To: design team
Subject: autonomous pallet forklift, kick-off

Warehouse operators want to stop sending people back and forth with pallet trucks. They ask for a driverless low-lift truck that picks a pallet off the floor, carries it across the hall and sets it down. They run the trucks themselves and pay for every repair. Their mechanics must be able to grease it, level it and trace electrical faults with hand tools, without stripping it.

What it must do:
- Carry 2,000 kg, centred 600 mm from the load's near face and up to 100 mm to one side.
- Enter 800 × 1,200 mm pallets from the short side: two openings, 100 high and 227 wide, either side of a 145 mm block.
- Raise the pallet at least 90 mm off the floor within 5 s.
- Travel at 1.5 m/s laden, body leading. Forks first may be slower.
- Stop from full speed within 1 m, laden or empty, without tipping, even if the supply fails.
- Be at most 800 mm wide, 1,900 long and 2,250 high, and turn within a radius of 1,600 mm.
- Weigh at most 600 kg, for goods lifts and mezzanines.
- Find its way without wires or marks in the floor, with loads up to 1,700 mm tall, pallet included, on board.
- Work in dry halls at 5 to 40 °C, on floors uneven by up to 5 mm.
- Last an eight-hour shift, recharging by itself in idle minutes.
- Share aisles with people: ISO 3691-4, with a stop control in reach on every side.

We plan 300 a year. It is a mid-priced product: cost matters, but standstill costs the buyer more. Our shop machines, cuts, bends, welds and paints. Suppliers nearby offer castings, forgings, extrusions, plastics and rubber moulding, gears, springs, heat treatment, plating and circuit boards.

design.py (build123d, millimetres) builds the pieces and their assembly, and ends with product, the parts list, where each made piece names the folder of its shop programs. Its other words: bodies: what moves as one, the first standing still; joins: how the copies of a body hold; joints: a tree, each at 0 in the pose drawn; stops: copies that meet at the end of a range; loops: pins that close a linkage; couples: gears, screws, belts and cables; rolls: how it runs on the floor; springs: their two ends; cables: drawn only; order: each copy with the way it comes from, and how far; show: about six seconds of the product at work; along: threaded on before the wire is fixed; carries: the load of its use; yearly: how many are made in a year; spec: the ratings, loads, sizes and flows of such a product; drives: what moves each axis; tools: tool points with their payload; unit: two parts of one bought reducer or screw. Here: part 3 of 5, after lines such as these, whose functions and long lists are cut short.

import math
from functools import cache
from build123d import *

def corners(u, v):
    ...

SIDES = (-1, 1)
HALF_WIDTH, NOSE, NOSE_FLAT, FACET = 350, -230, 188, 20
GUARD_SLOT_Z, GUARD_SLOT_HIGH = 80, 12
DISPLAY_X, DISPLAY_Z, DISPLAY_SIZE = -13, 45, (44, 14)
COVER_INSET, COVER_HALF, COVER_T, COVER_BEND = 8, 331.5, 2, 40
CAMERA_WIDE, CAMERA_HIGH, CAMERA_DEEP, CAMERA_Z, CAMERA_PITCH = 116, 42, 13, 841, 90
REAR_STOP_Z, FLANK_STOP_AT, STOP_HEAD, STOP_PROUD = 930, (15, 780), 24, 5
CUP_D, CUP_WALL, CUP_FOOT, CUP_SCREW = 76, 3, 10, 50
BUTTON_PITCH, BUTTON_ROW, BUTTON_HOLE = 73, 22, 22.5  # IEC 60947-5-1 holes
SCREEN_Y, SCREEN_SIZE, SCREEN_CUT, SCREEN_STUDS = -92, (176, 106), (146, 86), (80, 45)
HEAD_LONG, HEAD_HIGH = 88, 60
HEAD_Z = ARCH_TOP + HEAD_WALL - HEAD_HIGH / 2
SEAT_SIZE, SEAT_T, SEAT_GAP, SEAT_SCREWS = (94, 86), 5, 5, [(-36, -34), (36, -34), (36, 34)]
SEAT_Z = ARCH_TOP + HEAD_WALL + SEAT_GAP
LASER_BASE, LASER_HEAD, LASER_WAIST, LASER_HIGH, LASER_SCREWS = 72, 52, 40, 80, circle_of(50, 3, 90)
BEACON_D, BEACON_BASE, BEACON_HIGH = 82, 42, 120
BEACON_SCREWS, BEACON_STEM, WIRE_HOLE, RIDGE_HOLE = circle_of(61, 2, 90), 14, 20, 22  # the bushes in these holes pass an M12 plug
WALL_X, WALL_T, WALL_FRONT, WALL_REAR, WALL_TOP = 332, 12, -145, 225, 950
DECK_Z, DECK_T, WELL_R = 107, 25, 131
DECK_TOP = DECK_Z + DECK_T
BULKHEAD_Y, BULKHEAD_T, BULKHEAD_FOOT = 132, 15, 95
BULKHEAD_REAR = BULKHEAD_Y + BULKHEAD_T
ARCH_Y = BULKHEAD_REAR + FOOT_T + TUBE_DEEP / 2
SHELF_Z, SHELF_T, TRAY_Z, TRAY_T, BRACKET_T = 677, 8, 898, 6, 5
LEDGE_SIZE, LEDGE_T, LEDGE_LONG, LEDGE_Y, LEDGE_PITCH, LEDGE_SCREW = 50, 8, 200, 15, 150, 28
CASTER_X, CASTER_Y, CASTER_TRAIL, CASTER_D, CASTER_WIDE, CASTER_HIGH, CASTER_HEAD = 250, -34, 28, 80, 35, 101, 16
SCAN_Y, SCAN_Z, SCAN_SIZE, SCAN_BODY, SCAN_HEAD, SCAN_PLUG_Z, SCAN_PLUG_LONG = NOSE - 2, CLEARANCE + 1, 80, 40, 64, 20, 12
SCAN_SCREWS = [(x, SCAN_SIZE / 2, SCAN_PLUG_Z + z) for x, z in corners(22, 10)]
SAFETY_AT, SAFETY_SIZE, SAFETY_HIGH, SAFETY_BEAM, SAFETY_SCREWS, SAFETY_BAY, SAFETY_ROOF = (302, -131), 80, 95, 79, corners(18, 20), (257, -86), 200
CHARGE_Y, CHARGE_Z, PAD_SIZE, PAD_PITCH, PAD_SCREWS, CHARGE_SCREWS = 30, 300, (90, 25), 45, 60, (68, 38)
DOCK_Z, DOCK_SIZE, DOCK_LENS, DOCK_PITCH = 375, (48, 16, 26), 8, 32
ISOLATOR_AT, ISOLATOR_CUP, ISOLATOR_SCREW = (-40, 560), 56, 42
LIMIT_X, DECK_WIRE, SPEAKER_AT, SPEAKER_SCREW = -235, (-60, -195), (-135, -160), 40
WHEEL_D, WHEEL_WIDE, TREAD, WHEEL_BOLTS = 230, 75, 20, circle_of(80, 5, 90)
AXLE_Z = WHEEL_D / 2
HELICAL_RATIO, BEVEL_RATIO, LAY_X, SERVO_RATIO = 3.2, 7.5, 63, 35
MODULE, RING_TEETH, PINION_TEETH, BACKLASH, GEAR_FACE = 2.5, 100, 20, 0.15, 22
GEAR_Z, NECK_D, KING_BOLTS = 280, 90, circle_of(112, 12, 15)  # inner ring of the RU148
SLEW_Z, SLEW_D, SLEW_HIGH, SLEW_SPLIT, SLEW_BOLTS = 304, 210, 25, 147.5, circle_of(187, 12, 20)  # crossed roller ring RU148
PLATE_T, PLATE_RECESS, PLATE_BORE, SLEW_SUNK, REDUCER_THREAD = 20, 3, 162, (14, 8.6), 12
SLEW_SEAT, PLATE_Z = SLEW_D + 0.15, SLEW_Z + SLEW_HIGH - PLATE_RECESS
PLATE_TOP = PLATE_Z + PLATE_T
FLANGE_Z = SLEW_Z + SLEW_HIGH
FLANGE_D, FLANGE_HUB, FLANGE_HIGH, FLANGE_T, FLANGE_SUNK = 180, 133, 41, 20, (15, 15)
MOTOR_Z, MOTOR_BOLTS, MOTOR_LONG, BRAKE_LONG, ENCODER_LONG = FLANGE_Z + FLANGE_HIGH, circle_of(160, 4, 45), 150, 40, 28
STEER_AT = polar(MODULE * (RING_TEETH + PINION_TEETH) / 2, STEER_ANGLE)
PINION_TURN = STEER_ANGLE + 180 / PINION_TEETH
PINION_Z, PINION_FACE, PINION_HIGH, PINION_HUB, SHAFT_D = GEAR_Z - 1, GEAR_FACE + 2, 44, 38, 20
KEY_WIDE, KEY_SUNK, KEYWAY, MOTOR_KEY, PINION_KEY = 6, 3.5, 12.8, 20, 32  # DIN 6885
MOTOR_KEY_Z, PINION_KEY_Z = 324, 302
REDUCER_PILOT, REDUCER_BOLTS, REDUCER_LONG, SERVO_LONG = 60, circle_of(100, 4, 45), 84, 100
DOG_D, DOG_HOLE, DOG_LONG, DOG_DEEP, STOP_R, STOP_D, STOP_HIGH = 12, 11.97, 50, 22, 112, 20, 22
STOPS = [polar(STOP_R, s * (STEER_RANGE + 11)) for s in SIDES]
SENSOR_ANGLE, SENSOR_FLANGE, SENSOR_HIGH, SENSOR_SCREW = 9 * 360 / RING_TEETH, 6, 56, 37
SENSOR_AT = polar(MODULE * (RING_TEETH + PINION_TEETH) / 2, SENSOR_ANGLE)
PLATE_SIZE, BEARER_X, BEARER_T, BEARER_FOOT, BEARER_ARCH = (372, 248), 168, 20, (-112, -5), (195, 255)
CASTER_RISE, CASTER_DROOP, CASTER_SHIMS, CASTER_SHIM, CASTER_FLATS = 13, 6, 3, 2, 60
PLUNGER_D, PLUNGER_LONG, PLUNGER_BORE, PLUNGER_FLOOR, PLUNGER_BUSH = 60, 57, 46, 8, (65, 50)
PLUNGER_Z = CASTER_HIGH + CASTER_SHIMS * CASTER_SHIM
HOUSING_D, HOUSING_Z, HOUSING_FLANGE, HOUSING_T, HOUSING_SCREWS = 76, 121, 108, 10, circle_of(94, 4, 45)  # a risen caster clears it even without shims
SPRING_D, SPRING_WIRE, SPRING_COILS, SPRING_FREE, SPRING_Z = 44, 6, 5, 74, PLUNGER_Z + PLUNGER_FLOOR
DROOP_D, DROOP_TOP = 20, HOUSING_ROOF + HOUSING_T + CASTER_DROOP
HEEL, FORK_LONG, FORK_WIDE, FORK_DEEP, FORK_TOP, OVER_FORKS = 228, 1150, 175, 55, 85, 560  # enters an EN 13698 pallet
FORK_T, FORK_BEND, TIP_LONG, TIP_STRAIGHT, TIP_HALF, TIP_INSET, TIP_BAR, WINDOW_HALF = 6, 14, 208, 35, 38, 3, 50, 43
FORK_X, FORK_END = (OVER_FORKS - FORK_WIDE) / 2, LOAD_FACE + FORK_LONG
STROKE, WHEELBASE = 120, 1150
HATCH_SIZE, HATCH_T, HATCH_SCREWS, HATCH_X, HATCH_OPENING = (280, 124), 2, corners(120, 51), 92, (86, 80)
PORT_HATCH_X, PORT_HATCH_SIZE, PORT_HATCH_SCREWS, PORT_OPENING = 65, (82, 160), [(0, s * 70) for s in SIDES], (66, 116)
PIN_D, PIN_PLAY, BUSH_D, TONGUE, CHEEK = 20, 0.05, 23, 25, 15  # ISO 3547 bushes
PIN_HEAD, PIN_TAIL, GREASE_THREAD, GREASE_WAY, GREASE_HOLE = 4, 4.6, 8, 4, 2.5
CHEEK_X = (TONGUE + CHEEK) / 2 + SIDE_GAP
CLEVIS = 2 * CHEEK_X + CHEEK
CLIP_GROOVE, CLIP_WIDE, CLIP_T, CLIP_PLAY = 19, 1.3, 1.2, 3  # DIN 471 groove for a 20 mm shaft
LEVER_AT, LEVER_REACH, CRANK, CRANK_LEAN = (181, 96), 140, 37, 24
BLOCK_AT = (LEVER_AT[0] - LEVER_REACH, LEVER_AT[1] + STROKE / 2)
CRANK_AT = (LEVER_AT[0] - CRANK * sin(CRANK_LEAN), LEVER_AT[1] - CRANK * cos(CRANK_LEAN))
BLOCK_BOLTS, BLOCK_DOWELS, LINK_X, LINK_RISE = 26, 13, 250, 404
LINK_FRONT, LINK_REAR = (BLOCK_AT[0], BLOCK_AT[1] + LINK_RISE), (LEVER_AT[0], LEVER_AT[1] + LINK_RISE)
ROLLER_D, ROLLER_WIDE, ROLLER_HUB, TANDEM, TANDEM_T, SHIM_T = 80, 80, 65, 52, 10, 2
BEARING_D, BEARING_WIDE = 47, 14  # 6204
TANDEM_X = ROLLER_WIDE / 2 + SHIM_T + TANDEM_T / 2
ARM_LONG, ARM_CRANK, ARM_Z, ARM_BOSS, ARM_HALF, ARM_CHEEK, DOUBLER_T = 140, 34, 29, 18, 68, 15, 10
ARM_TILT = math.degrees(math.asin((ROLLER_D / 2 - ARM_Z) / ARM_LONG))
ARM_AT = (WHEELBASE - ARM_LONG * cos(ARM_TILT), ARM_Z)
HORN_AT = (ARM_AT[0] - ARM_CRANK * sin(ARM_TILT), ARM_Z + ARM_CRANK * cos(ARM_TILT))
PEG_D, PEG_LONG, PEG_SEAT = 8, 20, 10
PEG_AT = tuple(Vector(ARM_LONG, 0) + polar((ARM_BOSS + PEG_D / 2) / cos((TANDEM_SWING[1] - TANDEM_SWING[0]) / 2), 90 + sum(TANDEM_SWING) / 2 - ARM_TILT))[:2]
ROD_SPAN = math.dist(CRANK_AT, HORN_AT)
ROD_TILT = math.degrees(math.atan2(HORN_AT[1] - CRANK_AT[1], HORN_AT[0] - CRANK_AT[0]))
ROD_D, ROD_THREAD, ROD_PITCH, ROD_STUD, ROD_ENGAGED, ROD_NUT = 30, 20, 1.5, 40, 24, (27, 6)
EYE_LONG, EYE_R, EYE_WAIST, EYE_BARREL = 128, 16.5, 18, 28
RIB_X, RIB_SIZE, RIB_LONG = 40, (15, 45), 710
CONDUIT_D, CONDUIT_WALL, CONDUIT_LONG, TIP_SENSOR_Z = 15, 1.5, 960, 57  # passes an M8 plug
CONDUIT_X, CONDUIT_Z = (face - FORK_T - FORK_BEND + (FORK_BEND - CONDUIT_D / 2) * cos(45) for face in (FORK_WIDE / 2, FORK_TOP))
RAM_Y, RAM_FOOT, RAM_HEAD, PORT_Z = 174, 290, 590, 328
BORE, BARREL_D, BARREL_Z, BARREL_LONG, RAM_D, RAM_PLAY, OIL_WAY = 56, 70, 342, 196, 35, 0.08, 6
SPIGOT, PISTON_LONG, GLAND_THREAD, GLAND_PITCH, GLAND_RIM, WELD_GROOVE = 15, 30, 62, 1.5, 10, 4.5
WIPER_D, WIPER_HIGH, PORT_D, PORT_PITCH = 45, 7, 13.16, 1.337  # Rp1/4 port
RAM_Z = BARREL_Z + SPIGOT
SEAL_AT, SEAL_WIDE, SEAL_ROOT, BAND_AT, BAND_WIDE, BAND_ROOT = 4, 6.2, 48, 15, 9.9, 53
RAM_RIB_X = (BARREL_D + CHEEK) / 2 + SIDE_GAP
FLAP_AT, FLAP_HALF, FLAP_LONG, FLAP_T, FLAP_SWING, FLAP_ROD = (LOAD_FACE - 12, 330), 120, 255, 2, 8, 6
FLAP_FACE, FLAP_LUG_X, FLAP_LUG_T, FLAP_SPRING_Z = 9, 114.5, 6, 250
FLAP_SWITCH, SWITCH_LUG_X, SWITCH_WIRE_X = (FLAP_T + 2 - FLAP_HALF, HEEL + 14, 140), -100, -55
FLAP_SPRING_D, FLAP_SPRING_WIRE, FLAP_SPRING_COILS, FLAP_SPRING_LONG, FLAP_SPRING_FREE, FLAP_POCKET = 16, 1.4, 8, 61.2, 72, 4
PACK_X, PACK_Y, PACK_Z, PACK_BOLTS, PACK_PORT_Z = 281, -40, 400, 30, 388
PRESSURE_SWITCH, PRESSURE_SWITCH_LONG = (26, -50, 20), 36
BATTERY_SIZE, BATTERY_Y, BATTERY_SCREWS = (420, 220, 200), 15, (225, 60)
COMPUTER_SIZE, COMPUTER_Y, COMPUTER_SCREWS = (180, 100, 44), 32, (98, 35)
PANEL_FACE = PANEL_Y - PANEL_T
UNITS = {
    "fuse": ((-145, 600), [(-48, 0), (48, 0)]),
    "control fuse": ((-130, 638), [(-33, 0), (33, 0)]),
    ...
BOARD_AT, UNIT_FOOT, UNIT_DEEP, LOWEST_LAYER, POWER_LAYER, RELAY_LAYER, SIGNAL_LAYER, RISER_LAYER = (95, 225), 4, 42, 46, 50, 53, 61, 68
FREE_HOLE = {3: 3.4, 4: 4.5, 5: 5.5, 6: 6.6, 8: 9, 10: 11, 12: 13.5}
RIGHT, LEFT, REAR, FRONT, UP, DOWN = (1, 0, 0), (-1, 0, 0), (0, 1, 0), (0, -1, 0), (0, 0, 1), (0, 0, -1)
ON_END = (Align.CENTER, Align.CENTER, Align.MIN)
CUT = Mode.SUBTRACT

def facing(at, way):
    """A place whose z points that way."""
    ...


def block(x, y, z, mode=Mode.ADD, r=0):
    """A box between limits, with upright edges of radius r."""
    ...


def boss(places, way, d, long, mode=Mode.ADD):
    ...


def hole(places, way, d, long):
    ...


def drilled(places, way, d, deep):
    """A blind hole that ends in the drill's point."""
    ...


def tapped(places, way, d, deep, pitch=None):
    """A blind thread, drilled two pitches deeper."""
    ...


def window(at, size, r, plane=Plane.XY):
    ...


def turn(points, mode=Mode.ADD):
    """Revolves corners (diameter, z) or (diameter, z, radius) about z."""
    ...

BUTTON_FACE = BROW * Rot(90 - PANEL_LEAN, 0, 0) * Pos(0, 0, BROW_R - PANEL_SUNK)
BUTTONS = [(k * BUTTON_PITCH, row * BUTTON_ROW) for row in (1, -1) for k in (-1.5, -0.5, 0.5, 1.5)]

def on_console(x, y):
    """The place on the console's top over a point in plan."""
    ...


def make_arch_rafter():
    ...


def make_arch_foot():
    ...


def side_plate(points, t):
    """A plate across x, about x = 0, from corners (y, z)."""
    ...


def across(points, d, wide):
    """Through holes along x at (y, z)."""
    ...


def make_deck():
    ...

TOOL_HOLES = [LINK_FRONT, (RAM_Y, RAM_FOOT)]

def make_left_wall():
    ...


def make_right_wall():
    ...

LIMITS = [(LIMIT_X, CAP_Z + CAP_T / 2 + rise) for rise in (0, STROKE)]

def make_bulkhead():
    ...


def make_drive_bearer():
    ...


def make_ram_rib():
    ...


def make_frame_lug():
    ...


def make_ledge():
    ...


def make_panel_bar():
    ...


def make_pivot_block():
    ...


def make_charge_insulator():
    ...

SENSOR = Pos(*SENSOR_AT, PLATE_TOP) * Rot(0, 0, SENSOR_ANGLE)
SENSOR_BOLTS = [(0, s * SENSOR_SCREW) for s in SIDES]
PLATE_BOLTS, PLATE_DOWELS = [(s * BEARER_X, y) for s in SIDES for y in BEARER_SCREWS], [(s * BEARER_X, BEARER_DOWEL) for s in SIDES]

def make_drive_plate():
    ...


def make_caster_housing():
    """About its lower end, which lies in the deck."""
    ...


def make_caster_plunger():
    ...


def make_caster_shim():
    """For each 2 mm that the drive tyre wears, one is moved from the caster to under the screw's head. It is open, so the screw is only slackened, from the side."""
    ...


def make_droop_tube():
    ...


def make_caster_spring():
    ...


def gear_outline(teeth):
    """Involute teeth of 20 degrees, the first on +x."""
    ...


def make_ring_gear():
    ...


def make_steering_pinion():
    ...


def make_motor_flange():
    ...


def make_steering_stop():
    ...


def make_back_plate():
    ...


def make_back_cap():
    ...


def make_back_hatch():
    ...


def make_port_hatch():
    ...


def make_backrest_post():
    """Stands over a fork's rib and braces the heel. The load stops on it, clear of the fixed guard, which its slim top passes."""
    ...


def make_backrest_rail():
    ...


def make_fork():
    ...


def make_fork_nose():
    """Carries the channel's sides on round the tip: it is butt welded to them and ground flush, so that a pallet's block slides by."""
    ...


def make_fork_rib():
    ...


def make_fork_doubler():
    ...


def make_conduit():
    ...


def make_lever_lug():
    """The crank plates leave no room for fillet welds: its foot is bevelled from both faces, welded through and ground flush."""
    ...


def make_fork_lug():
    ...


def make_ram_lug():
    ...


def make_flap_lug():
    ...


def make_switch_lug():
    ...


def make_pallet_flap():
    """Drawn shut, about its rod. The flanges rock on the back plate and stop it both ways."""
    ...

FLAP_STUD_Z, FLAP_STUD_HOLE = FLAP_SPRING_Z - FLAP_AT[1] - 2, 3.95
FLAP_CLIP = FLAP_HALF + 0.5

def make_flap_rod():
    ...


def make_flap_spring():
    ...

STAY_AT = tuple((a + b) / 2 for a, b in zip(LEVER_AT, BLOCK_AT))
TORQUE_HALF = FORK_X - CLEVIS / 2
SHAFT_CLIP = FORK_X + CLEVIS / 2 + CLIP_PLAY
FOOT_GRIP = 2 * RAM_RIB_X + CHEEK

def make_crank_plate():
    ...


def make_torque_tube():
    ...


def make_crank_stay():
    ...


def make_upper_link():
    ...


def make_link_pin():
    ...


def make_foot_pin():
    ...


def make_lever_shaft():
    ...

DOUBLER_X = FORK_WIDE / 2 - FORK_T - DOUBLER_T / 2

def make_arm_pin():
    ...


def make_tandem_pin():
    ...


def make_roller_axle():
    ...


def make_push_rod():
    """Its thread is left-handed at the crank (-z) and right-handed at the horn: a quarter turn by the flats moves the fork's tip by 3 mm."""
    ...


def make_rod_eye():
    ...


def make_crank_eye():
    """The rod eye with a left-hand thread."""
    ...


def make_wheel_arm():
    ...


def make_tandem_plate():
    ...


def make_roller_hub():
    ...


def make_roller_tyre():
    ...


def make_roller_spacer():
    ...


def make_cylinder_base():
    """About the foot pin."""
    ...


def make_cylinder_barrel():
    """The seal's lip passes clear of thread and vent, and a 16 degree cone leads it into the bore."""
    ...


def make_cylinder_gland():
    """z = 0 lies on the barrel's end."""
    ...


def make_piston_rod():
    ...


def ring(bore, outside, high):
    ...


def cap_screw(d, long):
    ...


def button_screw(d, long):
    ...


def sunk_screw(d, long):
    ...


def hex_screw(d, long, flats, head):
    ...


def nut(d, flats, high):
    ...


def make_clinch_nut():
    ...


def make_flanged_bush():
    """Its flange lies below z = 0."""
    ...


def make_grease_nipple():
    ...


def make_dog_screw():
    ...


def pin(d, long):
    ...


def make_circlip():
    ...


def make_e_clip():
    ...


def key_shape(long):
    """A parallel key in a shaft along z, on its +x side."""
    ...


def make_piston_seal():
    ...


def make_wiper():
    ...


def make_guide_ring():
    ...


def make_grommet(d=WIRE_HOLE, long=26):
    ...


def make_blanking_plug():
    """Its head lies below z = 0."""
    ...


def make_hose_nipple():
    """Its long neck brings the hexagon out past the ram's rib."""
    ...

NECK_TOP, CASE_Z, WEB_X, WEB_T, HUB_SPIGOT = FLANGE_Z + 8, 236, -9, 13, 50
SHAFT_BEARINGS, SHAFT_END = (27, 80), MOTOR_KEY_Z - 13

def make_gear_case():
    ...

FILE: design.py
def make_input_pinion():
    with BuildPart() as pinion:
        d = 2 * LAY_X / (1 + HELICAL_RATIO)
        turn([(14, CASE_Z + 5), (d, CASE_Z + 5), (d, CASE_Z + 20), (34, CASE_Z + 20), (34, NECK_TOP), (SHAFT_D, NECK_TOP), (SHAFT_D, SHAFT_END), (FREE_HOLE[8], SHAFT_END),
              (FREE_HOLE[8], SHAFT_END - 45), (14, SHAFT_END - 45)])
        block((0, KEYWAY), (-KEY_WIDE / 2, KEY_WIDE / 2), (SHAFT_END, NECK_TOP), CUT)
    return pinion.part


def make_layshaft():
    with BuildPart() as shaft:
        d = 2 * LAY_X * HELICAL_RATIO / (1 + HELICAL_RATIO) - 0.4
        turn([(0, AXLE_Z + 44), (13, AXLE_Z + 44), (17, AXLE_Z + 60), (17, CASE_Z + 6), (d, CASE_Z + 6), (d, CASE_Z + 18), (17, CASE_Z + 18), (17, CASE_Z + 21), (0, CASE_Z + 21)])
    return shaft.part


def make_wheel_shaft():
    """Along z, which is the truck's x: flange, shaft and crown wheel."""
    with BuildPart() as shaft:
        flange = WEB_X + WEB_T
        turn([(0, WEB_X + 2), (HUB_SPIGOT - 0.04, WEB_X + 2), (HUB_SPIGOT - 0.04, flange), (104, flange), (104, flange + 12), (35, flange + 12), (35, 48),
              (120, 48), (120, 54.2), (88, 56), (88, 53), (35, 53), (35, 97), (0, 97)])
        hole([(x, y, flange) for x, y in WHEEL_BOLTS], UP, 12, 12)
    return shaft.part


def make_wheel_hub():
    with BuildPart() as hub:
        rim, half = WHEEL_D - 2 * TREAD, WHEEL_WIDE / 2
        turn([(HUB_SPIGOT, WEB_X), (rim - 24, WEB_X, 8), (rim - 20, -half), (rim, -half), (rim, half), (rim - 20, half), (rim - 24, WEB_X + WEB_T, 8), (HUB_SPIGOT, WEB_X + WEB_T)])
        hole([(x, y, WEB_X) for x, y in WHEEL_BOLTS], UP, FREE_HOLE[12], WEB_T)
    return hub.part


def make_wheel_tyre():
    with BuildPart() as tyre:
        rim, half = WHEEL_D - 2 * TREAD, WHEEL_WIDE / 2
        turn([(rim, -half), (WHEEL_D, 3 - half, 5), (WHEEL_D, half - 3, 5), (rim, half)])
    return tyre.part


def make_slew_inner_ring():
    with BuildPart() as part:
        add(ring(NECK_D, SLEW_SPLIT, SLEW_HIGH))
        with Locations((0, 0, SLEW_HIGH / 2)):
            Torus(SLEW_SPLIT / 2, 5)
        hole(KING_BOLTS, UP, FREE_HOLE[8], SLEW_HIGH)
        hole(KING_BOLTS, UP, *SLEW_SUNK)
    return part.part


def make_slew_outer_ring():
    with BuildPart() as part:
        add(ring(SLEW_SPLIT + 0.2, SLEW_D - 0.04, SLEW_HIGH))
        with Locations((0, 0, SLEW_HIGH / 2)):
            Torus(SLEW_SPLIT / 2, 5.1, mode=CUT)
        hole(SLEW_BOLTS, UP, FREE_HOLE[8], SLEW_HIGH)
        hole(SLEW_BOLTS, UP, *SLEW_SUNK)
    return part.part


MOTOR_GLANDS = [(x, -83, 143) for x in (-18, 0, 18)]
BRAKE_Z, ENCODER_Z = MOTOR_Z + MOTOR_LONG, MOTOR_Z + MOTOR_LONG + BRAKE_LONG


def make_traction_stator():
    with BuildPart() as stator:
        turn([(0, -4), (NECK_D - 0.04, -4), (NECK_D - 0.04, 0), (FLANGE_D, 0), (FLANGE_D, 10), (128, 10), (128, MOTOR_LONG - 12), (140, MOTOR_LONG - 12), (140, MOTOR_LONG), (0, MOTOR_LONG)])
        with Locations((0, 0, 10)), PolarLocations(66, 20):
            Box(8, 4, MOTOR_LONG - 22, align=ON_END)
        block((-30, 30), (-96, -55), (80, 135), r=5)
        boss(MOTOR_GLANDS, DOWN, 15, 8)
        hole([(0, 0, 25)], UP, 79, 105)
        hole([(0, 0, -4)], UP, SHAFT_D + 0.1, MOTOR_LONG + 4)
        hole(MOTOR_BOLTS, UP, FREE_HOLE[8], 10)
    return stator.part


def make_traction_rotor():
    with BuildPart() as rotor:
        end, d, top = SHAFT_END - MOTOR_Z, SHAFT_D - 0.02, MOTOR_LONG + BRAKE_LONG
        turn([(0, end), (d, end), (d, 30), (78, 30), (78, 125), (d, 125), (d, top - 2), (10, top - 2), (10, top + 18), (0, top + 18)])
        tapped([(0, 0, end)], UP, 8, 19)
        add(key_shape(MOTOR_KEY).moved(Pos(0, 0, MOTOR_KEY_Z - MOTOR_Z)), mode=CUT)
    return rotor.part


def make_brake_magnet():
    with BuildPart() as brake:
        turn([(100, 0), (126, 0), (126, BRAKE_LONG, 3), (24, BRAKE_LONG), (24, 10), (100, 10)])
        boss([(0, -50, BRAKE_LONG)], UP, 12, 8)
        block((60, 68), (-6, 6), (12, BRAKE_LONG + 35), r=3)  # hand release, for towing
    return brake.part


def make_traction_encoder():
    with BuildPart() as encoder:
        turn([(10.1, 0), (58, 0), (58, ENCODER_LONG, 3), (0, ENCODER_LONG), (0, 20), (10.1, 20)])
        boss([(0, y, ENCODER_LONG) for y in (-18, 4)], UP, 12, 8)
    return encoder.part


def make_steering_reducer():
    with BuildPart() as case:
        block((-42, 42), (-42, 42), (0, 10), r=8)
        turn([(0, -18), (REDUCER_PILOT - 0.04, -18), (REDUCER_PILOT - 0.04, 0), (78, 0), (78, REDUCER_LONG - 14), (60, REDUCER_LONG - 14), (60, REDUCER_LONG), (0, REDUCER_LONG)])
        hole([(0, 0, -18)], UP, 25.1, REDUCER_LONG + 18)
        hole([(0, 0, 18)], UP, 60, 42)
        hole(REDUCER_BOLTS, UP, FREE_HOLE[6], 10)
    return case.part


def make_steering_output():
    """Planet carrier and shaft."""
    with BuildPart() as carrier:
        end, shoulder, d = PINION_Z + 1 - PLATE_TOP, PINION_Z + PINION_HIGH - PLATE_TOP, SHAFT_D - 0.02
        turn([(0, end), (d, end), (d, shoulder), (25, shoulder), (25, 19), (58, 19), (58, 58), (13, 58), (13, 30), (0, 30)])
        tapped([(0, 0, end)], UP, 8, 16)
        add(key_shape(PINION_KEY).moved(Pos(0, 0, PINION_KEY_Z - PLATE_TOP)), mode=CUT)
    return carrier.part


def make_steering_stator():
    with BuildPart() as stator:
        block((-30, 30), (-30, 30), (0, SERVO_LONG), r=8)
        boss([(0, -30, SERVO_LONG - 15)], FRONT, 14, 8)
        hole([(0, 0, 15)], UP, 35, 70)
        hole([(0, 0, 0)], UP, 12.1, SERVO_LONG)
    return stator.part


def make_steering_rotor():
    with BuildPart() as rotor:
        turn([(0, -52), (12, -52), (12, 17), (34, 17), (34, 83), (12, 83), (12, SERVO_LONG + 10), (0, SERVO_LONG + 10)])
    return rotor.part


def make_steering_encoder():
    with BuildPart() as encoder:
        block((-29, 29), (-29, 29), (0, 28), r=8)
        boss([(0, -29, 14)], FRONT, 12, 9)
        hole([(0, 0, 0)], UP, 12.1, 12)
    return encoder.part


def make_angle_sensor():
    with BuildPart() as sensor:
        pilot = REDUCER_PILOT - 0.04
        turn([(10.1, -14), (pilot, -14), (pilot, 0), (88, 0), (88, SENSOR_FLANGE), (56, SENSOR_FLANGE), (56, SENSOR_HIGH, 3), (14, SENSOR_HIGH), (14, SENSOR_HIGH + 8),
              (0, SENSOR_HIGH + 8), (0, 30), (10.1, 30)])
        hole(SENSOR_BOLTS, UP, FREE_HOLE[6], SENSOR_FLANGE)
    return sensor.part


def make_measuring_gear():
    with BuildPart() as gear:
        extrude(gear_outline(PINION_TEETH), GEAR_FACE - 8, dir=UP)
        boss([(0, 0, 0)], UP, 10, PLATE_TOP - GEAR_Z + 24)
    return gear.part


def make_caster_plate():
    with BuildPart() as plate:
        turn([(12, 0), (66, 0), (66, -10), (24, -10), (24, -CASTER_HEAD), (12, -CASTER_HEAD)])
        block((-CASTER_FLATS / 2, CASTER_FLATS / 2), (-CASTER_FLATS, CASTER_FLATS), (-CASTER_HEAD, 0), Mode.INTERSECT)
    return plate.part


def make_caster_fork():
    with BuildPart() as fork:
        axle, under = (CASTER_TRAIL, CASTER_D / 2 - CASTER_HIGH), -CASTER_HEAD - 3
        turn([(24.1, -10.05), (66, -10.05), (66, under), (0, under), (0, -CASTER_HEAD - 0.5), (24.1, -CASTER_HEAD - 0.5)])
        side_plate([(-30, under), (CASTER_TRAIL - 12, axle[1] - 18, 14), (CASTER_TRAIL + 20, axle[1] - 14, 14), (32, under)], 9)
        across([axle], 15.1, 9)
    return fork.part


def make_caster_wheels():
    with BuildPart() as wheels:
        end = 5 + CASTER_WIDE
        half = [(15, 5), (CASTER_D, 5, 3), (CASTER_D, end, 3), (56, end), (54, end - 4), (22, end - 4), (22, end - 1), (0, end - 1)]
        turn([(p[0], -p[1], *p[2:]) for p in reversed(half)] + half)
    return wheels.part


# ---------------------------------------------------------------- bought: hydraulics and electrics
PACK_STUDS = [(s * 20, -15, 232) for s in SIDES]

def make_power_pack():
    """Manifold and motor, about the manifold's middle."""
    with BuildPart() as pack:
        block((-49, WALL_X - PACK_X), (-50, 50), (-40, 40))
        turn([(0, 40), (80, 40), (80, 52), (98, 52), (98, 220, 8), (0, 220)])
        boss(PACK_STUDS, DOWN, 16, 12)
        boss([(-15, -50, 10)], FRONT, 34, 44)  # lowering valve
        boss([(-15, -76, 20)], UP, 12, 15)
        boss([(22, -50, -18)], FRONT, 20, 22)  # relief valve
        boss([PRESSURE_SWITCH], FRONT, 22, PRESSURE_SWITCH_LONG)
        tapped([(WALL_X - PACK_X, s * PACK_BOLTS, 0) for s in SIDES], LEFT, 10, 20)
        drilled([(0, 50, PACK_PORT_Z - PACK_Z)], FRONT, PORT_D, 14)
    return pack.part


def make_oil_tank():
    with BuildPart() as tank:
        turn([(92, 0), (98, 0), (98, -125, 12), (0, -125), (0, -122), (92, -122, 9)])  # ends above the right caster's screw
        boss([(0, -47, -25)], FRONT, 24, 14)
    return tank.part


BATTERY_POSTS = {"plus": (-175, 120), "minus": (178, 120), "charge plus": (-130, 85), "charge minus": (-90, 60), "data": (-31, 75)}


def make_battery():
    with BuildPart() as battery:
        wide, deep, high = BATTERY_SIZE
        block((-wide / 2, wide / 2), (-deep / 2, deep / 2), (0, high), r=8)
        block((-wide / 2 - 28, wide / 2 + 28), (-deep / 2 + 30, deep / 2 - 30), (0, 4), r=6)
        boss([(x, -deep / 2, z) for x, z in BATTERY_POSTS.values()], FRONT, 20, 14)
        hole(corners(*BATTERY_SCREWS), UP, FREE_HOLE[8], 4)
        for s in SIDES:
            block((s * wide / 2, s * (wide / 2 - 25)), (-55, 55), (high - 50, high - 20), CUT)  # grips
    return battery.part


ISOLATOR_STUDS = [(-35, s * 15, 32) for s in SIDES]


def make_isolator():
    """Lies on the wall's inner face at z = 0, with its knob sunk in a cup."""
    with BuildPart() as isolator:
        block((-35, 35), (-ISOLATOR_SCREW - 8, ISOLATOR_SCREW + 8), (0, 55), r=6)
        boss([(0, 0)], DOWN, ISOLATOR_CUP, WALL_T)
        hole([(0, 0, -WALL_T)], UP, ISOLATOR_CUP - 4, 18)
        block((-5, 5), (-20, 20), (1 - WALL_T, 6), r=3)
        boss(ISOLATOR_STUDS, LEFT, 16, 12)
        tapped([(0, s * ISOLATOR_SCREW) for s in SIDES], UP, 6, 12)
    return isolator.part


def unit_box(name, size, studs=(), plugs=()):
    """A unit on the electronics plate: foot, case, power studs and signal plugs (x, y, wide)."""
    screws = UNITS[name][1]
    foot = [max(size[k] / 2, max(abs(p[k]) for p in screws) + 7) for k in (0, 1)]
    with BuildPart() as unit:
        block((-foot[0], foot[0]), (-foot[1], foot[1]), (0, UNIT_FOOT), r=3)
        block((-size[0] / 2, size[0] / 2), (-size[1] / 2, size[1] / 2), (0, UNIT_DEEP), r=4)
        if studs:
            boss(studs, UP, 16, POWER_LAYER + 5)
        for x, y, wide in plugs:
            block((x - wide / 2, x + wide / 2), (y - 6, y + 6), (0, SIGNAL_LAYER + 3))
        hole(screws, UP, FREE_HOLE[4], UNIT_FOOT)
    return unit.part


def make_fuse():
    return unit_box("fuse", (84, 36), [(-30, 0), (30, 0)])


def make_steering_fuse():
    return unit_box("steering fuse", (20, 48), [(0, -15), (0, 15)])


def make_control_fuse():
    return unit_box("control fuse", (48, 20), [(-15, 0), (15, 0)])


def make_contactor():
    return unit_box("pump contactor", (56, 62), [(-16, 0), (16, 0)], [(0, -22, 14)])


def make_traction_controller():
    return unit_box("traction", (166, 120), [(-24, 45), (60, 45), (-66, 35), (-66, 10), (-66, -15)], [(10, -48, 70)])


def make_steering_drive():
    return unit_box("steering", (70, 124), [], [(0, 50, 50), (0, -50, 50)])


def make_converter():
    return unit_box("converter", (110, 60), [], [(35, 18, 24), (-35, -18, 24)])


def make_terminal_block():
    return unit_box("terminals", (100, 36), [], [(0, 0, 90)])


def make_safety_controller():
    return unit_box("safety", (110, 90), [], [(0, 33, 100), (0, -33, 100)])


def make_stop_relay():
    return unit_box("stop relay", (60, 42), [], [(0, 14, 50), (0, -14, 50)])


def make_brake_delay():
    return unit_box("brake delay", (36, 60), [], [(0, 18, 30)])


def make_precharge_unit():
    return unit_box("precharge", (74, 40), [(-10, 4), (22, 4)], [(-26, -12, 14)])


def make_console_plug():
    return unit_box("console plug", (124, 40), [], [(0, 12, 116), (0, -12, 116)])


def make_speaker():
    with BuildPart() as speaker:
        block((-47, 47), (-10, 10), (0, UNIT_FOOT), r=6)
        turn([(0, 0), (66, 0), (66, 36), (58, 36), (20, 20), (0, 20)])
        block((-6, 6), (30, 42), (0, 30))
        hole([(s * SPEAKER_SCREW, 0) for s in SIDES], UP, FREE_HOLE[4], UNIT_FOOT)
    return speaker.part


def make_computer():
    with BuildPart() as computer:
        wide, deep, high = COMPUTER_SIZE
        block((-wide / 2, wide / 2), (-deep / 2, deep / 2), (0, high - 6), r=4)
        block((-wide / 2 - 16, wide / 2 + 16), (-deep / 2 + 5, deep / 2 - 5), (0, UNIT_FOOT), r=4)
        with Locations((0, 0, high - 6)), GridLocations(14, 0, 11, 1):
            Box(3, deep - 10, 6, align=ON_END)
        block((-80, 80), (-deep / 2 - 8, -deep / 2), (10, 28))
        boss([(s * 82, deep / 2 - 30, high - 6) for s in SIDES], UP, 9, 45)  # Wi-Fi antennas
        hole(corners(*COMPUTER_SCREWS), UP, FREE_HOLE[4], UNIT_FOOT)
    return computer.part


def make_obstacle_scanner():
    """Stands on z = 0, with its window behind the nose guard's long slot and its display behind the short one."""
    with BuildPart() as scanner:
        half, d = SCAN_SIZE / 2, SCAN_HEAD
        foot, top = (GUARD_SLOT_Z - SCAN_Z + s * GUARD_SLOT_HIGH / 2 for s in SIDES)
        block((-half, half), (-half, half), (0, SCAN_BODY), r=10)
        turn([(0, SCAN_BODY), (d + 6, SCAN_BODY), (d + 6, foot), (d - 2, foot), (d - 6, top), (d, top), (d, SCAN_SIZE, 6), (0, SCAN_SIZE)])
        extrude(window((DISPLAY_X, DISPLAY_Z - SCAN_Z), (30, 10), 1, Plane.XZ.offset(half)), 0.6, dir=REAR, mode=CUT)
        boss([(0, half, SCAN_PLUG_Z)], REAR, 15, SCAN_PLUG_LONG)
        tapped(SCAN_SCREWS, FRONT, 5, 10)
    return scanner.part


def make_safety_scanner():
    """Hangs by its base, which lies at z = 0, with its 20 mm window behind the skirt's slot."""
    with BuildPart() as scanner:
        half, top, foot = SAFETY_SIZE / 2, 10 - SAFETY_BEAM, -10 - SAFETY_BEAM
        block((-half, half), (-half, half), (top + 9, 0), r=20)
        turn([(0, top + 9), (72, top + 9), (72, top), (64, foot), (68, foot), (68, -SAFETY_HIGH, 3), (0, -SAFETY_HIGH)])
        boss([(0, 0)], UP, 15, 12)
        tapped(SAFETY_SCREWS, DOWN, 5, 10)
    return scanner.part


def make_docking_sensor():
    """Lies on the wall's inner face at z = 0, over the charge contacts, and finds the charger through the wall."""
    with BuildPart() as sensor:
        wide, high, deep = DOCK_SIZE
        block((-wide / 2, wide / 2), (-high / 2, high / 2), (0, deep), r=2)
        boss([(0, 0)], DOWN, DOCK_LENS, WALL_T - 2)
        tapped([(s * DOCK_PITCH / 2, 0) for s in SIDES], UP, 4, 12)
    return sensor.part


def make_camera():
    with BuildPart() as camera:
        extrude(window((0, 0), (CAMERA_WIDE, CAMERA_HIGH), 4), CAMERA_DEEP)
        hole([(x, 0, CAMERA_DEEP) for x in (-28, 0, 28)], DOWN, 12, 1)
        boss([(0, 0)], DOWN, 12, 10)
        tapped([(s * CAMERA_PITCH / 2, 0) for s in SIDES], UP, 4, 8)
    return camera.part


def make_screen():
    with BuildPart() as screen:
        extrude(window((0, 0), SCREEN_SIZE, 5), 5)
        extrude(window((0, 0), (154, 86), 1, Plane.XY.offset(5)), -0.6, mode=CUT)
        extrude(window((0, 0), [v - 2 for v in SCREEN_CUT], 6), -26)
        boss(corners(*SCREEN_STUDS), DOWN, 4, 10)
        boss([(40, SCREEN_CUT[1] / 2 - 16, -26)], DOWN, 12, 6)
    return screen.part


def control(cap, lever=None):
    """A 22 mm panel control: corners of its cap, and the size of its lever."""
    with BuildPart() as part:
        turn([(0, -38), (20, -38), (20, -13), (22, -13), (22, 0), (27, 0), (27, 2), (25, 4), *cap])
        if lever:
            block((-lever[0] / 2, lever[0] / 2), (-lever[1] / 2, lever[1] / 2), (4, lever[2]), r=1)
    return part.part


def make_push_button():
    return control([(21, 4), (21, 7, 2), (0, 7)])


def make_selector():
    return control([(20, 4), (20, 7), (0, 7)], (7, 26, 18))


def make_key_switch():
    return control([(14, 4), (14, 6), (0, 6)], (2.5, 12, 14))


def make_stop_button():
    return control([(20, 4), (20, 12), (36, 14), (36, STOP_HEAD, 6), (0, STOP_HEAD)])


CUP_FLOOR = WALL_T + STOP_PROUD - STOP_HEAD
CUP_BOLTS = [(0, s * CUP_SCREW, 0) for s in SIDES]


def make_stop_cup():
    """Lies on the wall's inner face at z = 0, and sinks a stop button until only its head stands out, inside the skirt's width."""
    with BuildPart() as cup:
        block((-12, 12), (-CUP_SCREW - 9, CUP_SCREW + 9), (-CUP_FOOT, 0), r=8)
        boss([(0, 0, CUP_FLOOR - CUP_WALL)], UP, CUP_D, WALL_T - CUP_FLOOR + CUP_WALL)
        hole([(0, 0, CUP_FLOOR)], UP, CUP_D - 2 * CUP_WALL, WALL_T - CUP_FLOOR)
        hole([(0, 0, CUP_FLOOR)], DOWN, BUTTON_HOLE, CUP_FOOT)
        hole(CUP_BOLTS, DOWN, 6, CUP_FOOT)
    return cup.part


def barrel_sensor(d, long):
    """A threaded sensor whose face is at z = 0."""
    with BuildPart() as sensor:
        turn([(0, 0), (d - 1, 0), (d, -0.5), (d, 6 - long), (d - 4, 6 - long), (d - 4, -long), (0, -long)])
    return sensor.part


def make_laser_base():
    with BuildPart() as base:
        turn([(0, 0), (LASER_BASE, 0), (LASER_BASE, LASER_WAIST - 14, 4), (LASER_BASE - 12, LASER_WAIST), (0, LASER_WAIST)])
        boss([(0, 0)], DOWN, 14, 2)
        tapped(LASER_SCREWS, UP, 4, 9)
    return base.part


def make_laser_head():
    with BuildPart() as head:
        turn([(0, LASER_WAIST), (LASER_HEAD - 4, LASER_WAIST), (LASER_HEAD - 2, LASER_HIGH - 9), (LASER_HEAD, LASER_HIGH - 9), (LASER_HEAD, LASER_HIGH, 2), (0, LASER_HIGH)])
    return head.part


def make_beacon_base():
    with BuildPart() as base:
        turn([(0, BEACON_BASE), (BEACON_D + 2, BEACON_BASE), (BEACON_D + 2, 14, 10), (BEACON_D - 8, 0), (BEACON_STEM, 0), (BEACON_STEM, -14), (0, -14)])
        hole(BEACON_SCREWS, UP, 4, 13)
    return base.part


def make_beacon_dome():
    with BuildPart() as dome:
        turn([(0, BEACON_HIGH), (BEACON_D - 4, BEACON_HIGH, 34), (BEACON_D, BEACON_BASE), (0, BEACON_BASE)])
    return dome.part


# ---------------------------------------------------------------- places
ALONG_X = Rot(0, 90, 0)
PANEL = Pos(0, PANEL_FACE, 0) * Rot(90, 0, 0)
SCREEN = on_console(0, SCREEN_Y)
CASTERS = [Pos(s * CASTER_X, CASTER_Y, 0) for s in SIDES]
ARMS = [Pos(s * FORK_X, *ARM_AT) * Rot(ARM_TILT, 0, 0) for s in SIDES]
TANDEMS = [Pos(s * FORK_X, WHEELBASE, ROLLER_D / 2) for s in SIDES]
ROLLERS = [tandem * Pos(0, k * TANDEM, 0) * ALONG_X for tandem in TANDEMS for k in SIDES]
RODS = [Pos(s * FORK_X, *CRANK_AT) * Rot(ROD_TILT, 0, 0) * Rot(0, -90, 0) * Rot(0, 0, 90) for s in SIDES]  # x along the rod, z across
HORN_EYES = [rod * Pos(ROD_SPAN, 0, 0) * Rot(0, 0, 180) for rod in RODS]
LINK_TILT = math.degrees(math.atan2(LINK_REAR[1] - LINK_FRONT[1], LINK_REAR[0] - LINK_FRONT[0]))
FLAP = Pos(0, *FLAP_AT) * Rot(FLAP_SWING, 0, 0)
CHARGER = Plane((-WALL_X, CHARGE_Y, CHARGE_Z), x_dir=REAR, z_dir=RIGHT).location
ISOLATOR = Plane((-WALL_X, *ISOLATOR_AT), x_dir=REAR, z_dir=RIGHT).location
HATCH = Pos(0, HEEL, RAM_HEAD) * Rot(-90, 0, 0)
PORT_HATCH = Pos(PORT_HATCH_X, HEEL, PORT_Z) * Rot(-90, 0, 0)
DOCK = CHARGER * Pos(0, DOCK_Z - CHARGE_Z, 0)
CUPS = [Plane((s * WALL_X, *FLANK_STOP_AT), x_dir=REAR, z_dir=(s, 0, 0)).location for s in SIDES]
FLANK_STOPS = [cup * Pos(0, 0, CUP_FLOOR) for cup in CUPS]
CAMERA = Pos(0, NOSE + COVER_INSET, CAMERA_Z) * Rot(90, 0, 0)
STEERING = Pos(*STEER_AT, PLATE_TOP)
PACK = Pos(PACK_X, PACK_Y, PACK_Z)
BATTERY = Pos(0, BATTERY_Y, SHELF_Z + SHELF_T)
COMPUTER = Pos(0, COMPUTER_Y, TRAY_Z + TRAY_T)
LASER = Pos(0, ARCH_Y, SEAT_Z + SEAT_T)
BEACON = Pos(0, ARCH_Y, HEAD_Z - HEAD_HIGH / 2) * Rot(180, 0, 0)
CONTROLS = [BUTTON_FACE * Pos(*at) for at in BUTTONS]
# Link pins: the middle of the clevis, and the way from the head to the circlip. Each head's nipple looks out at a hole in a wall or a fork
PINS = [(Vector(s * x, *at), (-s, 0, 0)) for x, at in ((FORK_X, HORN_AT), (FORK_X, CRANK_AT), (FORK_X, BLOCK_AT), (LINK_X, LINK_FRONT), (LINK_X, LINK_REAR)) for s in SIDES]
PINS.append((Vector(0, RAM_Y, RAM_HEAD), RIGHT))
PIN_HEADS = [facing(at, way) * Pos(0, 0, -CLEVIS / 2) for at, way in PINS]
FOOT_PIN = facing((-FOOT_GRIP / 2, RAM_Y, RAM_FOOT), RIGHT)


def unit_place(name):
    return PANEL * Pos(*UNITS[name][0])


def bush_place(x, at):
    return facing((x - TONGUE / 2, *at), RIGHT)


if __name__ == "__main__":
    link_pin, circlip, bush, grease_nipple = make_link_pin(), make_circlip(), ring(PIN_D, BUSH_D, TONGUE), make_grease_nipple()
    rafter, foot, ram_rib, frame_lug, ledge, pivot_block = make_arch_rafter(), make_arch_foot(), make_ram_rib(), make_frame_lug(), make_ledge(), make_pivot_block()
    fork, nose, doubler, fork_rib, lever_lug, fork_lug, ram_lug = make_fork(), make_fork_nose(), make_fork_doubler(), make_fork_rib(), make_lever_lug(), make_fork_lug(), make_ram_lug()
    crank, stay, link, push_rod, eye, arm, tandem_plate = make_crank_plate(), make_crank_stay(), make_upper_link(), make_push_rod(), make_rod_eye(), make_wheel_arm(), make_tandem_plate()
    hub, tyre, axle, spring_pin = make_roller_hub(), make_roller_tyre(), make_roller_axle(), pin(4, 2 * ARM_BOSS)
    contactor, button, selector, stop_button = make_contactor(), make_push_button(), make_selector(), make_stop_button()
    backrest_post, nipple, clinch_nut, grommet = make_backrest_post(), make_hose_nipple(), make_clinch_nut(), make_grommet()
    crank_eye, caster_shim, blanking_plug, stop_cup = make_crank_eye(), make_caster_shim(), make_blanking_plug(), make_stop_cup()
    assembly = Compound(children=[
        Pos() * make_deck(),  # Deck-1
        Pos() * make_bulkhead(),  # Bulkhead-1
        Pos(-WALL_X - WALL_T / 2, 0, 0) * make_left_wall(),  # Left wall-1
        Pos(WALL_X + WALL_T / 2, 0, 0) * make_right_wall(),  # Right wall-1
        *[facing((s * (WALL_X + WALL_T), *at), (-s, 0, 0)) * blanking_plug for s in SIDES for at in TOOL_HOLES],  # Blanking plug
        *[Pos(s * RAM_RIB_X, 0, 0) * ram_rib for s in SIDES],  # Ram rib
        *[Pos(s * LINK_X + k * CHEEK_X, *LINK_FRONT) * frame_lug for s in SIDES for k in SIDES],  # Frame lug
        *[Pos(s * WALL_X, LEDGE_Y, z) * Rot(0, 180, 90 - 90 * s) * ledge for z in (SHELF_Z, TRAY_Z) for s in SIDES],  # Ledge
        Pos() * make_panel_bar(),  # Panel bar-1
        *[Pos(s * BEARER_X, 0, 0) * make_drive_bearer() for s in SIDES],  # Drive bearer
        *[Pos(s * FORK_X, *BLOCK_AT) * pivot_block for s in SIDES],  # Pivot block
        *[bush_place(s * FORK_X, BLOCK_AT) * bush for s in SIDES],  # Block bush
        *[facing((s * FORK_X, BLOCK_AT[0] + k * BLOCK_BOLTS, DECK_Z), DOWN) * cap_screw(10, 40) for s in SIDES for k in SIDES],  # Block screw
        *[Pos(s * FORK_X, BLOCK_AT[0] + k * BLOCK_DOWELS, DECK_TOP - 11) * pin(6, 20) for s in SIDES for k in SIDES],  # Block dowel
        *[place * Pos(0, 0, HOUSING_Z) * make_caster_housing() for place in CASTERS],  # Caster housing
        *[place * Pos(0, 0, HOUSING_Z) * ring(PLUNGER_D + 0.04, *PLUNGER_BUSH) for place in CASTERS],  # Caster bush
        *[place * Pos(*at, DECK_TOP + HOUSING_T) * cap_screw(8, 25) for place in CASTERS for at in HOUSING_SCREWS],  # Caster screw
        *[place * Pos(0, 0, SPRING_Z) * make_caster_spring() for place in CASTERS],  # Caster spring
        *[place * Pos(0, 0, PLUNGER_Z) * make_caster_plunger() for place in CASTERS],  # Caster plunger
        *[place * Pos(0, 0, CASTER_HIGH + k * CASTER_SHIM) * caster_shim for place in CASTERS for k in range(CASTER_SHIMS)],  # Caster shim
        *[place * Pos(0, 0, CASTER_HIGH) * make_caster_plate() for place in CASTERS],  # Caster plate
        *[place * Pos(0, 0, CASTER_HIGH) * make_caster_fork() for place in CASTERS],  # Caster fork
        *[place * Pos(0, CASTER_TRAIL, CASTER_D / 2) * ALONG_X * make_caster_wheels() for place in CASTERS],  # Caster wheels
        *[place * Pos(0, 0, SPRING_Z) * make_droop_tube() for place in CASTERS],  # Droop tube
        *[place * Pos(0, 0, DROOP_TOP) * ring(13, 35, 5) for place in CASTERS],  # Droop washer
        *[place * Pos(0, 0, DROOP_TOP + 5) * hex_screw(12, 110, 18, 7.5) for place in CASTERS],  # Plunger screw
        Pos(0, 0, PLATE_Z) * make_drive_plate(),  # Drive plate-1
        *[Pos(*at, PLATE_Z - 15) * pin(8, 30) for at in PLATE_DOWELS],  # Bearer dowel
        *[Pos(*at, PLATE_TOP) * cap_screw(10, 40) for at in PLATE_BOLTS],  # Bearer screw
        *[Pos(*at, PLATE_TOP) * make_steering_stop() for at in STOPS],  # Steering stop
        *[Pos(*at, PLATE_TOP + STOP_HIGH) * cap_screw(8, 40) for at in STOPS],  # Stop screw
        Pos(0, 0, SLEW_Z) * make_slew_outer_ring(),  # Slew outer ring-1
        Pos(0, 0, SLEW_Z) * make_slew_inner_ring(),  # Slew inner ring-1
        *[facing((*at, SLEW_Z + SLEW_SUNK[1]), DOWN) * cap_screw(8, 30) for at in SLEW_BOLTS],  # Slew screw
        Pos(0, 0, GEAR_Z) * make_ring_gear(),  # Ring gear-1
        Pos(0, 0, FLANGE_Z) * make_motor_flange(),  # Motor flange-1
        *[Pos(*at, MOTOR_Z - FLANGE_SUNK[1]) * cap_screw(8, 90) for at in KING_BOLTS],  # King screw
        Pos(FLANGE_D / 2 - DOG_DEEP, 0, MOTOR_Z - FLANGE_T / 2) * ALONG_X * pin(DOG_D, DOG_LONG),  # Steering dog-1
        Pos() * make_gear_case(),  # Gear case-1
        Pos() * make_input_pinion(),  # Input pinion-1
        facing((0, 0, SHAFT_END - 45), DOWN) * cap_screw(8, 60),  # Input screw-1
        Pos(LAY_X, 0, 0) * make_layshaft(),  # Layshaft-1
        Pos(0, 0, AXLE_Z) * ALONG_X * make_wheel_shaft(),  # Wheel shaft-1
        *[Pos(x, 0, AXLE_Z) * ALONG_X * ring(35.04, 62, 18) for x in SHAFT_BEARINGS],  # Taper roller bearing
        Pos(18, 0, AXLE_Z) * ALONG_X * ring(35, 62, 7),  # Shaft seal-1
        Pos(0, 0, AXLE_Z) * ALONG_X * make_wheel_hub(),  # Drive wheel hub-1
        Pos(0, 0, AXLE_Z) * ALONG_X * make_wheel_tyre(),  # Drive tyre-1
        *[Pos(0, 0, AXLE_Z) * ALONG_X * facing((*at, WEB_X), DOWN) * cap_screw(12, 25) for at in WHEEL_BOLTS],  # Wheel screw
        Pos(0, 0, MOTOR_Z) * make_traction_stator(),  # Traction stator-1
        Pos(0, 0, MOTOR_Z) * make_traction_rotor(),  # Traction rotor-1
        Pos(0, 0, BRAKE_Z) * make_brake_magnet(),  # Brake magnet-1
        Pos(0, 0, BRAKE_Z + 0.2) * ring(SHAFT_D - 0.02, 95, 9.6),  # Brake disc-1
        Pos(0, 0, ENCODER_Z) * make_traction_encoder(),  # Traction encoder-1
        Pos(0, 0, MOTOR_KEY_Z) * key_shape(MOTOR_KEY),  # Key-1
        *[Pos(*at, MOTOR_Z + 10) * cap_screw(8, 25) for at in MOTOR_BOLTS],  # Motor screw
        STEERING * make_steering_reducer(),  # Steering reducer-1
        STEERING * Rot(0, 0, PINION_TURN) * make_steering_output(),  # Steering output-1
        STEERING * Pos(0, 0, REDUCER_LONG) * make_steering_stator(),  # Steering stator-1
        STEERING * Pos(0, 0, REDUCER_LONG) * make_steering_rotor(),  # Steering rotor-1
        STEERING * Pos(0, 0, REDUCER_LONG + SERVO_LONG) * make_steering_encoder(),  # Steering encoder-1
        Pos(*STEER_AT, PINION_KEY_Z) * Rot(0, 0, PINION_TURN) * key_shape(PINION_KEY),  # Pinion key-1
        Pos(*STEER_AT, PINION_Z) * Rot(0, 0, PINION_TURN) * make_steering_pinion(),  # Steering pinion-1
        Pos(*STEER_AT, PINION_Z - 4) * ring(8.4, 23, 4),  # Pinion washer-1
        facing((*STEER_AT, PINION_Z - 4), DOWN) * cap_screw(8, 20),  # Pinion screw-1
        *[STEERING * Pos(*at, 10) * cap_screw(6, 20) for at in REDUCER_BOLTS],  # Reducer screw
        SENSOR * make_angle_sensor(),  # Angle sensor-1
        Pos(*SENSOR_AT, GEAR_Z + 4) * Rot(0, 0, SENSOR_ANGLE + 180 / PINION_TEETH) * make_measuring_gear(),  # Measuring gear-1
        *[SENSOR * Pos(*at, SENSOR_FLANGE) * cap_screw(6, 16) for at in SENSOR_BOLTS],  # Sensor screw
        Pos() * make_back_plate(),  # Back plate-1
        HATCH * make_back_hatch(),  # Back hatch-1
        *[HATCH * Pos(*at, HATCH_T) * button_screw(6, 12) for at in HATCH_SCREWS],  # Hatch screw
        PORT_HATCH * make_port_hatch(),  # Port hatch-1
        *[PORT_HATCH * Pos(*at, HATCH_T) * button_screw(6, 12) for at in PORT_HATCH_SCREWS],  # Hatch screw
        *[Pos(s * FORK_X + k * RIB_X, 0, 0) * backrest_post for s in SIDES for k in SIDES],  # Backrest post
        Pos() * make_backrest_rail(),  # Backrest rail-1
        Pos() * make_back_cap(),  # Back cap-1
        *[Pos(s * FORK_X, 0, 0) * fork for s in SIDES],  # Fork
        *[Pos(s * FORK_X, 0, 0) * nose for s in SIDES],  # Fork nose
        *[Pos(s * FORK_X + k * DOUBLER_X, 0, 0) * doubler for s in SIDES for k in SIDES],  # Fork doubler
        *[Pos(s * FORK_X + k * RIB_X, HEEL, FORK_TOP - FORK_T) * fork_rib for s in SIDES for k in SIDES],  # Fork rib
        *[facing((s * (FORK_X + CONDUIT_X), HEEL + 12, CONDUIT_Z), REAR) * make_conduit() for s in SIDES],  # Conduit
        *[Pos(s * FORK_X, 0, 0) * lever_lug for s in SIDES],  # Lever lug
        *[bush_place(s * FORK_X, LEVER_AT) * bush for s in SIDES],  # Lug bush
        *[Pos(s * LINK_X + k * CHEEK_X, *LINK_REAR) * fork_lug for s in SIDES for k in SIDES],  # Fork lug
        *[Pos(s * CHEEK_X, 0, 0) * ram_lug for s in SIDES],  # Ram lug
        *[Pos(s * FLAP_LUG_X, *FLAP_AT) * make_flap_lug() for s in SIDES],  # Flap lug
        FLAP * make_pallet_flap(),  # Pallet flap-1
        FLAP * facing((0, FLAP_FACE + FLAP_T, FLAP_STUD_Z), FRONT) * pin(4, 10),  # Flap stud-1
        Pos(0, *FLAP_AT) * ALONG_X * make_flap_rod(),  # Flap rod-1
        *[facing((s * FLAP_CLIP, *FLAP_AT), (s, 0, 0)) * make_e_clip() for s in SIDES],  # Flap clip
        facing((0, HEEL - FLAP_POCKET, FLAP_SPRING_Z), REAR) * make_flap_spring(),  # Flap spring-1
        Pos(SWITCH_LUG_X, *FLAP_SWITCH[1:]) * make_switch_lug(),  # Switch lug-1
        facing(FLAP_SWITCH, LEFT) * barrel_sensor(12, 45),  # Proximity switch-1
        facing((SWITCH_LUG_X + FLAP_LUG_T / 2, *FLAP_SWITCH[1:]), RIGHT) * nut(12, 18, 6),  # Switch nut-1
        *[facing((x, BULKHEAD_REAR + 3, z), REAR) * barrel_sensor(18, 50) for x, z in LIMITS],  # Limit switch

        *[facing((s * FORK_X, FORK_END, TIP_SENSOR_Z), REAR) * barrel_sensor(18, 50) for s in SIDES],  # Tip sensor
        *[facing((s * FORK_X, FORK_END - FORK_T, TIP_SENSOR_Z), FRONT) * nut(18, 24, 4) for s in SIDES],  # Tip nut
        *[facing((x, BULKHEAD_Y, z), FRONT) * nut(18, 24, 4) for x, z in LIMITS],  # Limit nut
        *[Pos(s * FORK_X + k * CHEEK_X, 0, 0) * crank for s in SIDES for k in SIDES],  # Crank plate
        Pos(-TORQUE_HALF, *LEVER_AT) * ALONG_X * make_torque_tube(),  # Torque tube-1
        *[Pos(s * FORK_X, *STAY_AT) * ALONG_X * stay for s in SIDES],  # Crank stay
        Pos(0, *LEVER_AT) * ALONG_X * make_lever_shaft(),  # Lever shaft-1
        *[Pos(s * LINK_X, *LINK_FRONT) * Rot(LINK_TILT, 0, 0) * link for s in SIDES],  # Upper link
        *[bush_place(s * LINK_X, at) * bush for s in SIDES for at in (LINK_FRONT, LINK_REAR)],  # Link bush
        *[place * link_pin for place in PIN_HEADS],  # Link pin
        *[place * facing((0, 0, -PIN_HEAD), DOWN) * grease_nipple for place in PIN_HEADS],  # Grease nipple
        *[facing((s * (SHAFT_CLIP + PIN_TAIL), *LEVER_AT), (s, 0, 0)) * grease_nipple for s in SIDES],  # Grease nipple
        FOOT_PIN * make_foot_pin(),  # Foot pin-1
        *[place * Pos(0, 0, CLEVIS + CLIP_PLAY) * circlip for place in PIN_HEADS],  # Circlip
        FOOT_PIN * Pos(0, 0, FOOT_GRIP + CLIP_PLAY) * circlip,  # Circlip-12
        *[facing((s * SHAFT_CLIP, *LEVER_AT), (s, 0, 0)) * circlip for s in SIDES],  # Circlip
        *[rod * Pos(ROD_SPAN / 2, 0, 0) * ALONG_X * push_rod for rod in RODS],  # Push rod
        *[place * eye for place in HORN_EYES],  # Rod eye
        *[place * crank_eye for place in RODS],  # Crank eye
        *[place * Pos(0, 0, -TONGUE / 2) * bush for place in HORN_EYES + RODS],  # Eye bush
        *[place * Pos(EYE_LONG, 0, 0) * ALONG_X * nut(ROD_THREAD, *ROD_NUT) for place in HORN_EYES],  # Rod nut
        *[place * Pos(EYE_LONG, 0, 0) * ALONG_X * nut(ROD_THREAD, *ROD_NUT) for place in RODS],  # Left-hand nut
        *[place * arm for place in ARMS],  # Wheel arm
        *[facing((s * FORK_X + k * ARM_HALF, *ARM_AT), (-k, 0, 0)) * make_flanged_bush() for s in SIDES for k in SIDES],  # Arm bush
        *[place * facing((k * ARM_HALF, 0, 0), (-k, 0, 0)) * ring(PIN_D, BUSH_D, ARM_CHEEK) for place in TANDEMS for k in SIDES],  # Tandem bush
        *[place * facing((k * (ARM_HALF - ARM_CHEEK + PEG_SEAT), *PEG_AT), (-k, 0, 0)) * pin(PEG_D, PEG_LONG) for place in ARMS for k in SIDES],  # Tandem peg
        *[Pos(s * FORK_X, *ARM_AT) * ALONG_X * Rot(0, 0, 90) * make_arm_pin() for s in SIDES],  # Arm pin
        *[place * Pos(k * TANDEM_X, 0, 0) * tandem_plate for place in TANDEMS for k in SIDES],  # Tandem plate
        *[place * ALONG_X * Rot(0, 0, 90) * make_tandem_pin() for place in TANDEMS],  # Tandem pin
        *[place * Rot(0, 0, 90) * axle for place in ROLLERS],  # Roller axle
        *[place * Pos(k * TANDEM_X, y, -ARM_BOSS) * spring_pin for place in TANDEMS for y in (-TANDEM, TANDEM, 0) for k in SIDES],  # Spring pin
        *[facing((s * FORK_X + k * DOUBLER_X, ARM_AT[0], ARM_Z - PIN_D / 2 - 7.5), DOWN) * make_dog_screw() for s in SIDES for k in SIDES],  # Dog screw
        *[place * hub for place in ROLLERS],  # Roller hub
        *[place * tyre for place in ROLLERS],  # Roller tyre
        *[place * Pos(0, 0, BEARING_WIDE - ROLLER_WIDE / 2) * make_roller_spacer() for place in ROLLERS],  # Roller spacer
        *[place * Pos(0, 0, z) * ring(29.3, BEARING_D, BEARING_WIDE) for place in ROLLERS for z in (-ROLLER_WIDE / 2, ROLLER_WIDE / 2 - BEARING_WIDE)],  # Bearing outer ring
        *[place * Pos(0, 0, z) * ring(PIN_D, 28.6, BEARING_WIDE) for place in ROLLERS for z in (-ROLLER_WIDE / 2, ROLLER_WIDE / 2 - BEARING_WIDE)],  # Bearing inner ring
        *[place * Pos(0, 0, z) * ring(PIN_D + 0.1, 28, SHIM_T) for place in ROLLERS for z in (-ROLLER_WIDE / 2 - SHIM_T, ROLLER_WIDE / 2)],  # Roller shim
        Pos(0, RAM_Y, RAM_FOOT) * make_cylinder_base(),  # Cylinder base-1
        *[bush_place(s * (TONGUE / 2 + 7), (RAM_Y, RAM_FOOT)) * bush for s in SIDES],  # Cylinder bush
        Pos(0, RAM_Y, BARREL_Z) * make_cylinder_barrel(),  # Cylinder barrel-1
        Pos(0, RAM_Y, BARREL_Z + BARREL_LONG) * make_cylinder_gland(),  # Cylinder gland-1
        Pos(0, RAM_Y, BARREL_Z + BARREL_LONG + GLAND_RIM - WIPER_HIGH) * make_wiper(),  # Wiper-1
        Pos(0, RAM_Y, RAM_Z) * make_piston_rod(),  # Piston rod-1
        Pos(0, RAM_Y, RAM_Z + SEAL_AT + 0.1) * make_piston_seal(),  # Piston seal-1
        Pos(0, RAM_Y, RAM_Z + BAND_AT) * make_guide_ring(),  # Guide ring-1
        bush_place(0, (RAM_Y, RAM_HEAD)) * bush,  # Ram bush-1
        facing((BARREL_D / 2, RAM_Y, PORT_Z), RIGHT) * nipple,  # Hose nipple-1
        facing((PACK_X, PACK_Y + 50, PACK_PORT_Z), REAR) * nipple,  # Hose nipple-2
        PACK * make_power_pack(),  # Power pack-1
        PACK * Pos(0, 0, -40) * make_oil_tank(),  # Oil tank-1
        *[facing((WALL_X + WALL_T, PACK_Y + s * PACK_BOLTS, PACK_Z), RIGHT) * sunk_screw(10, 30) for s in SIDES],  # Pack screw
        CHARGER * make_charge_insulator(),  # Charge insulator-1
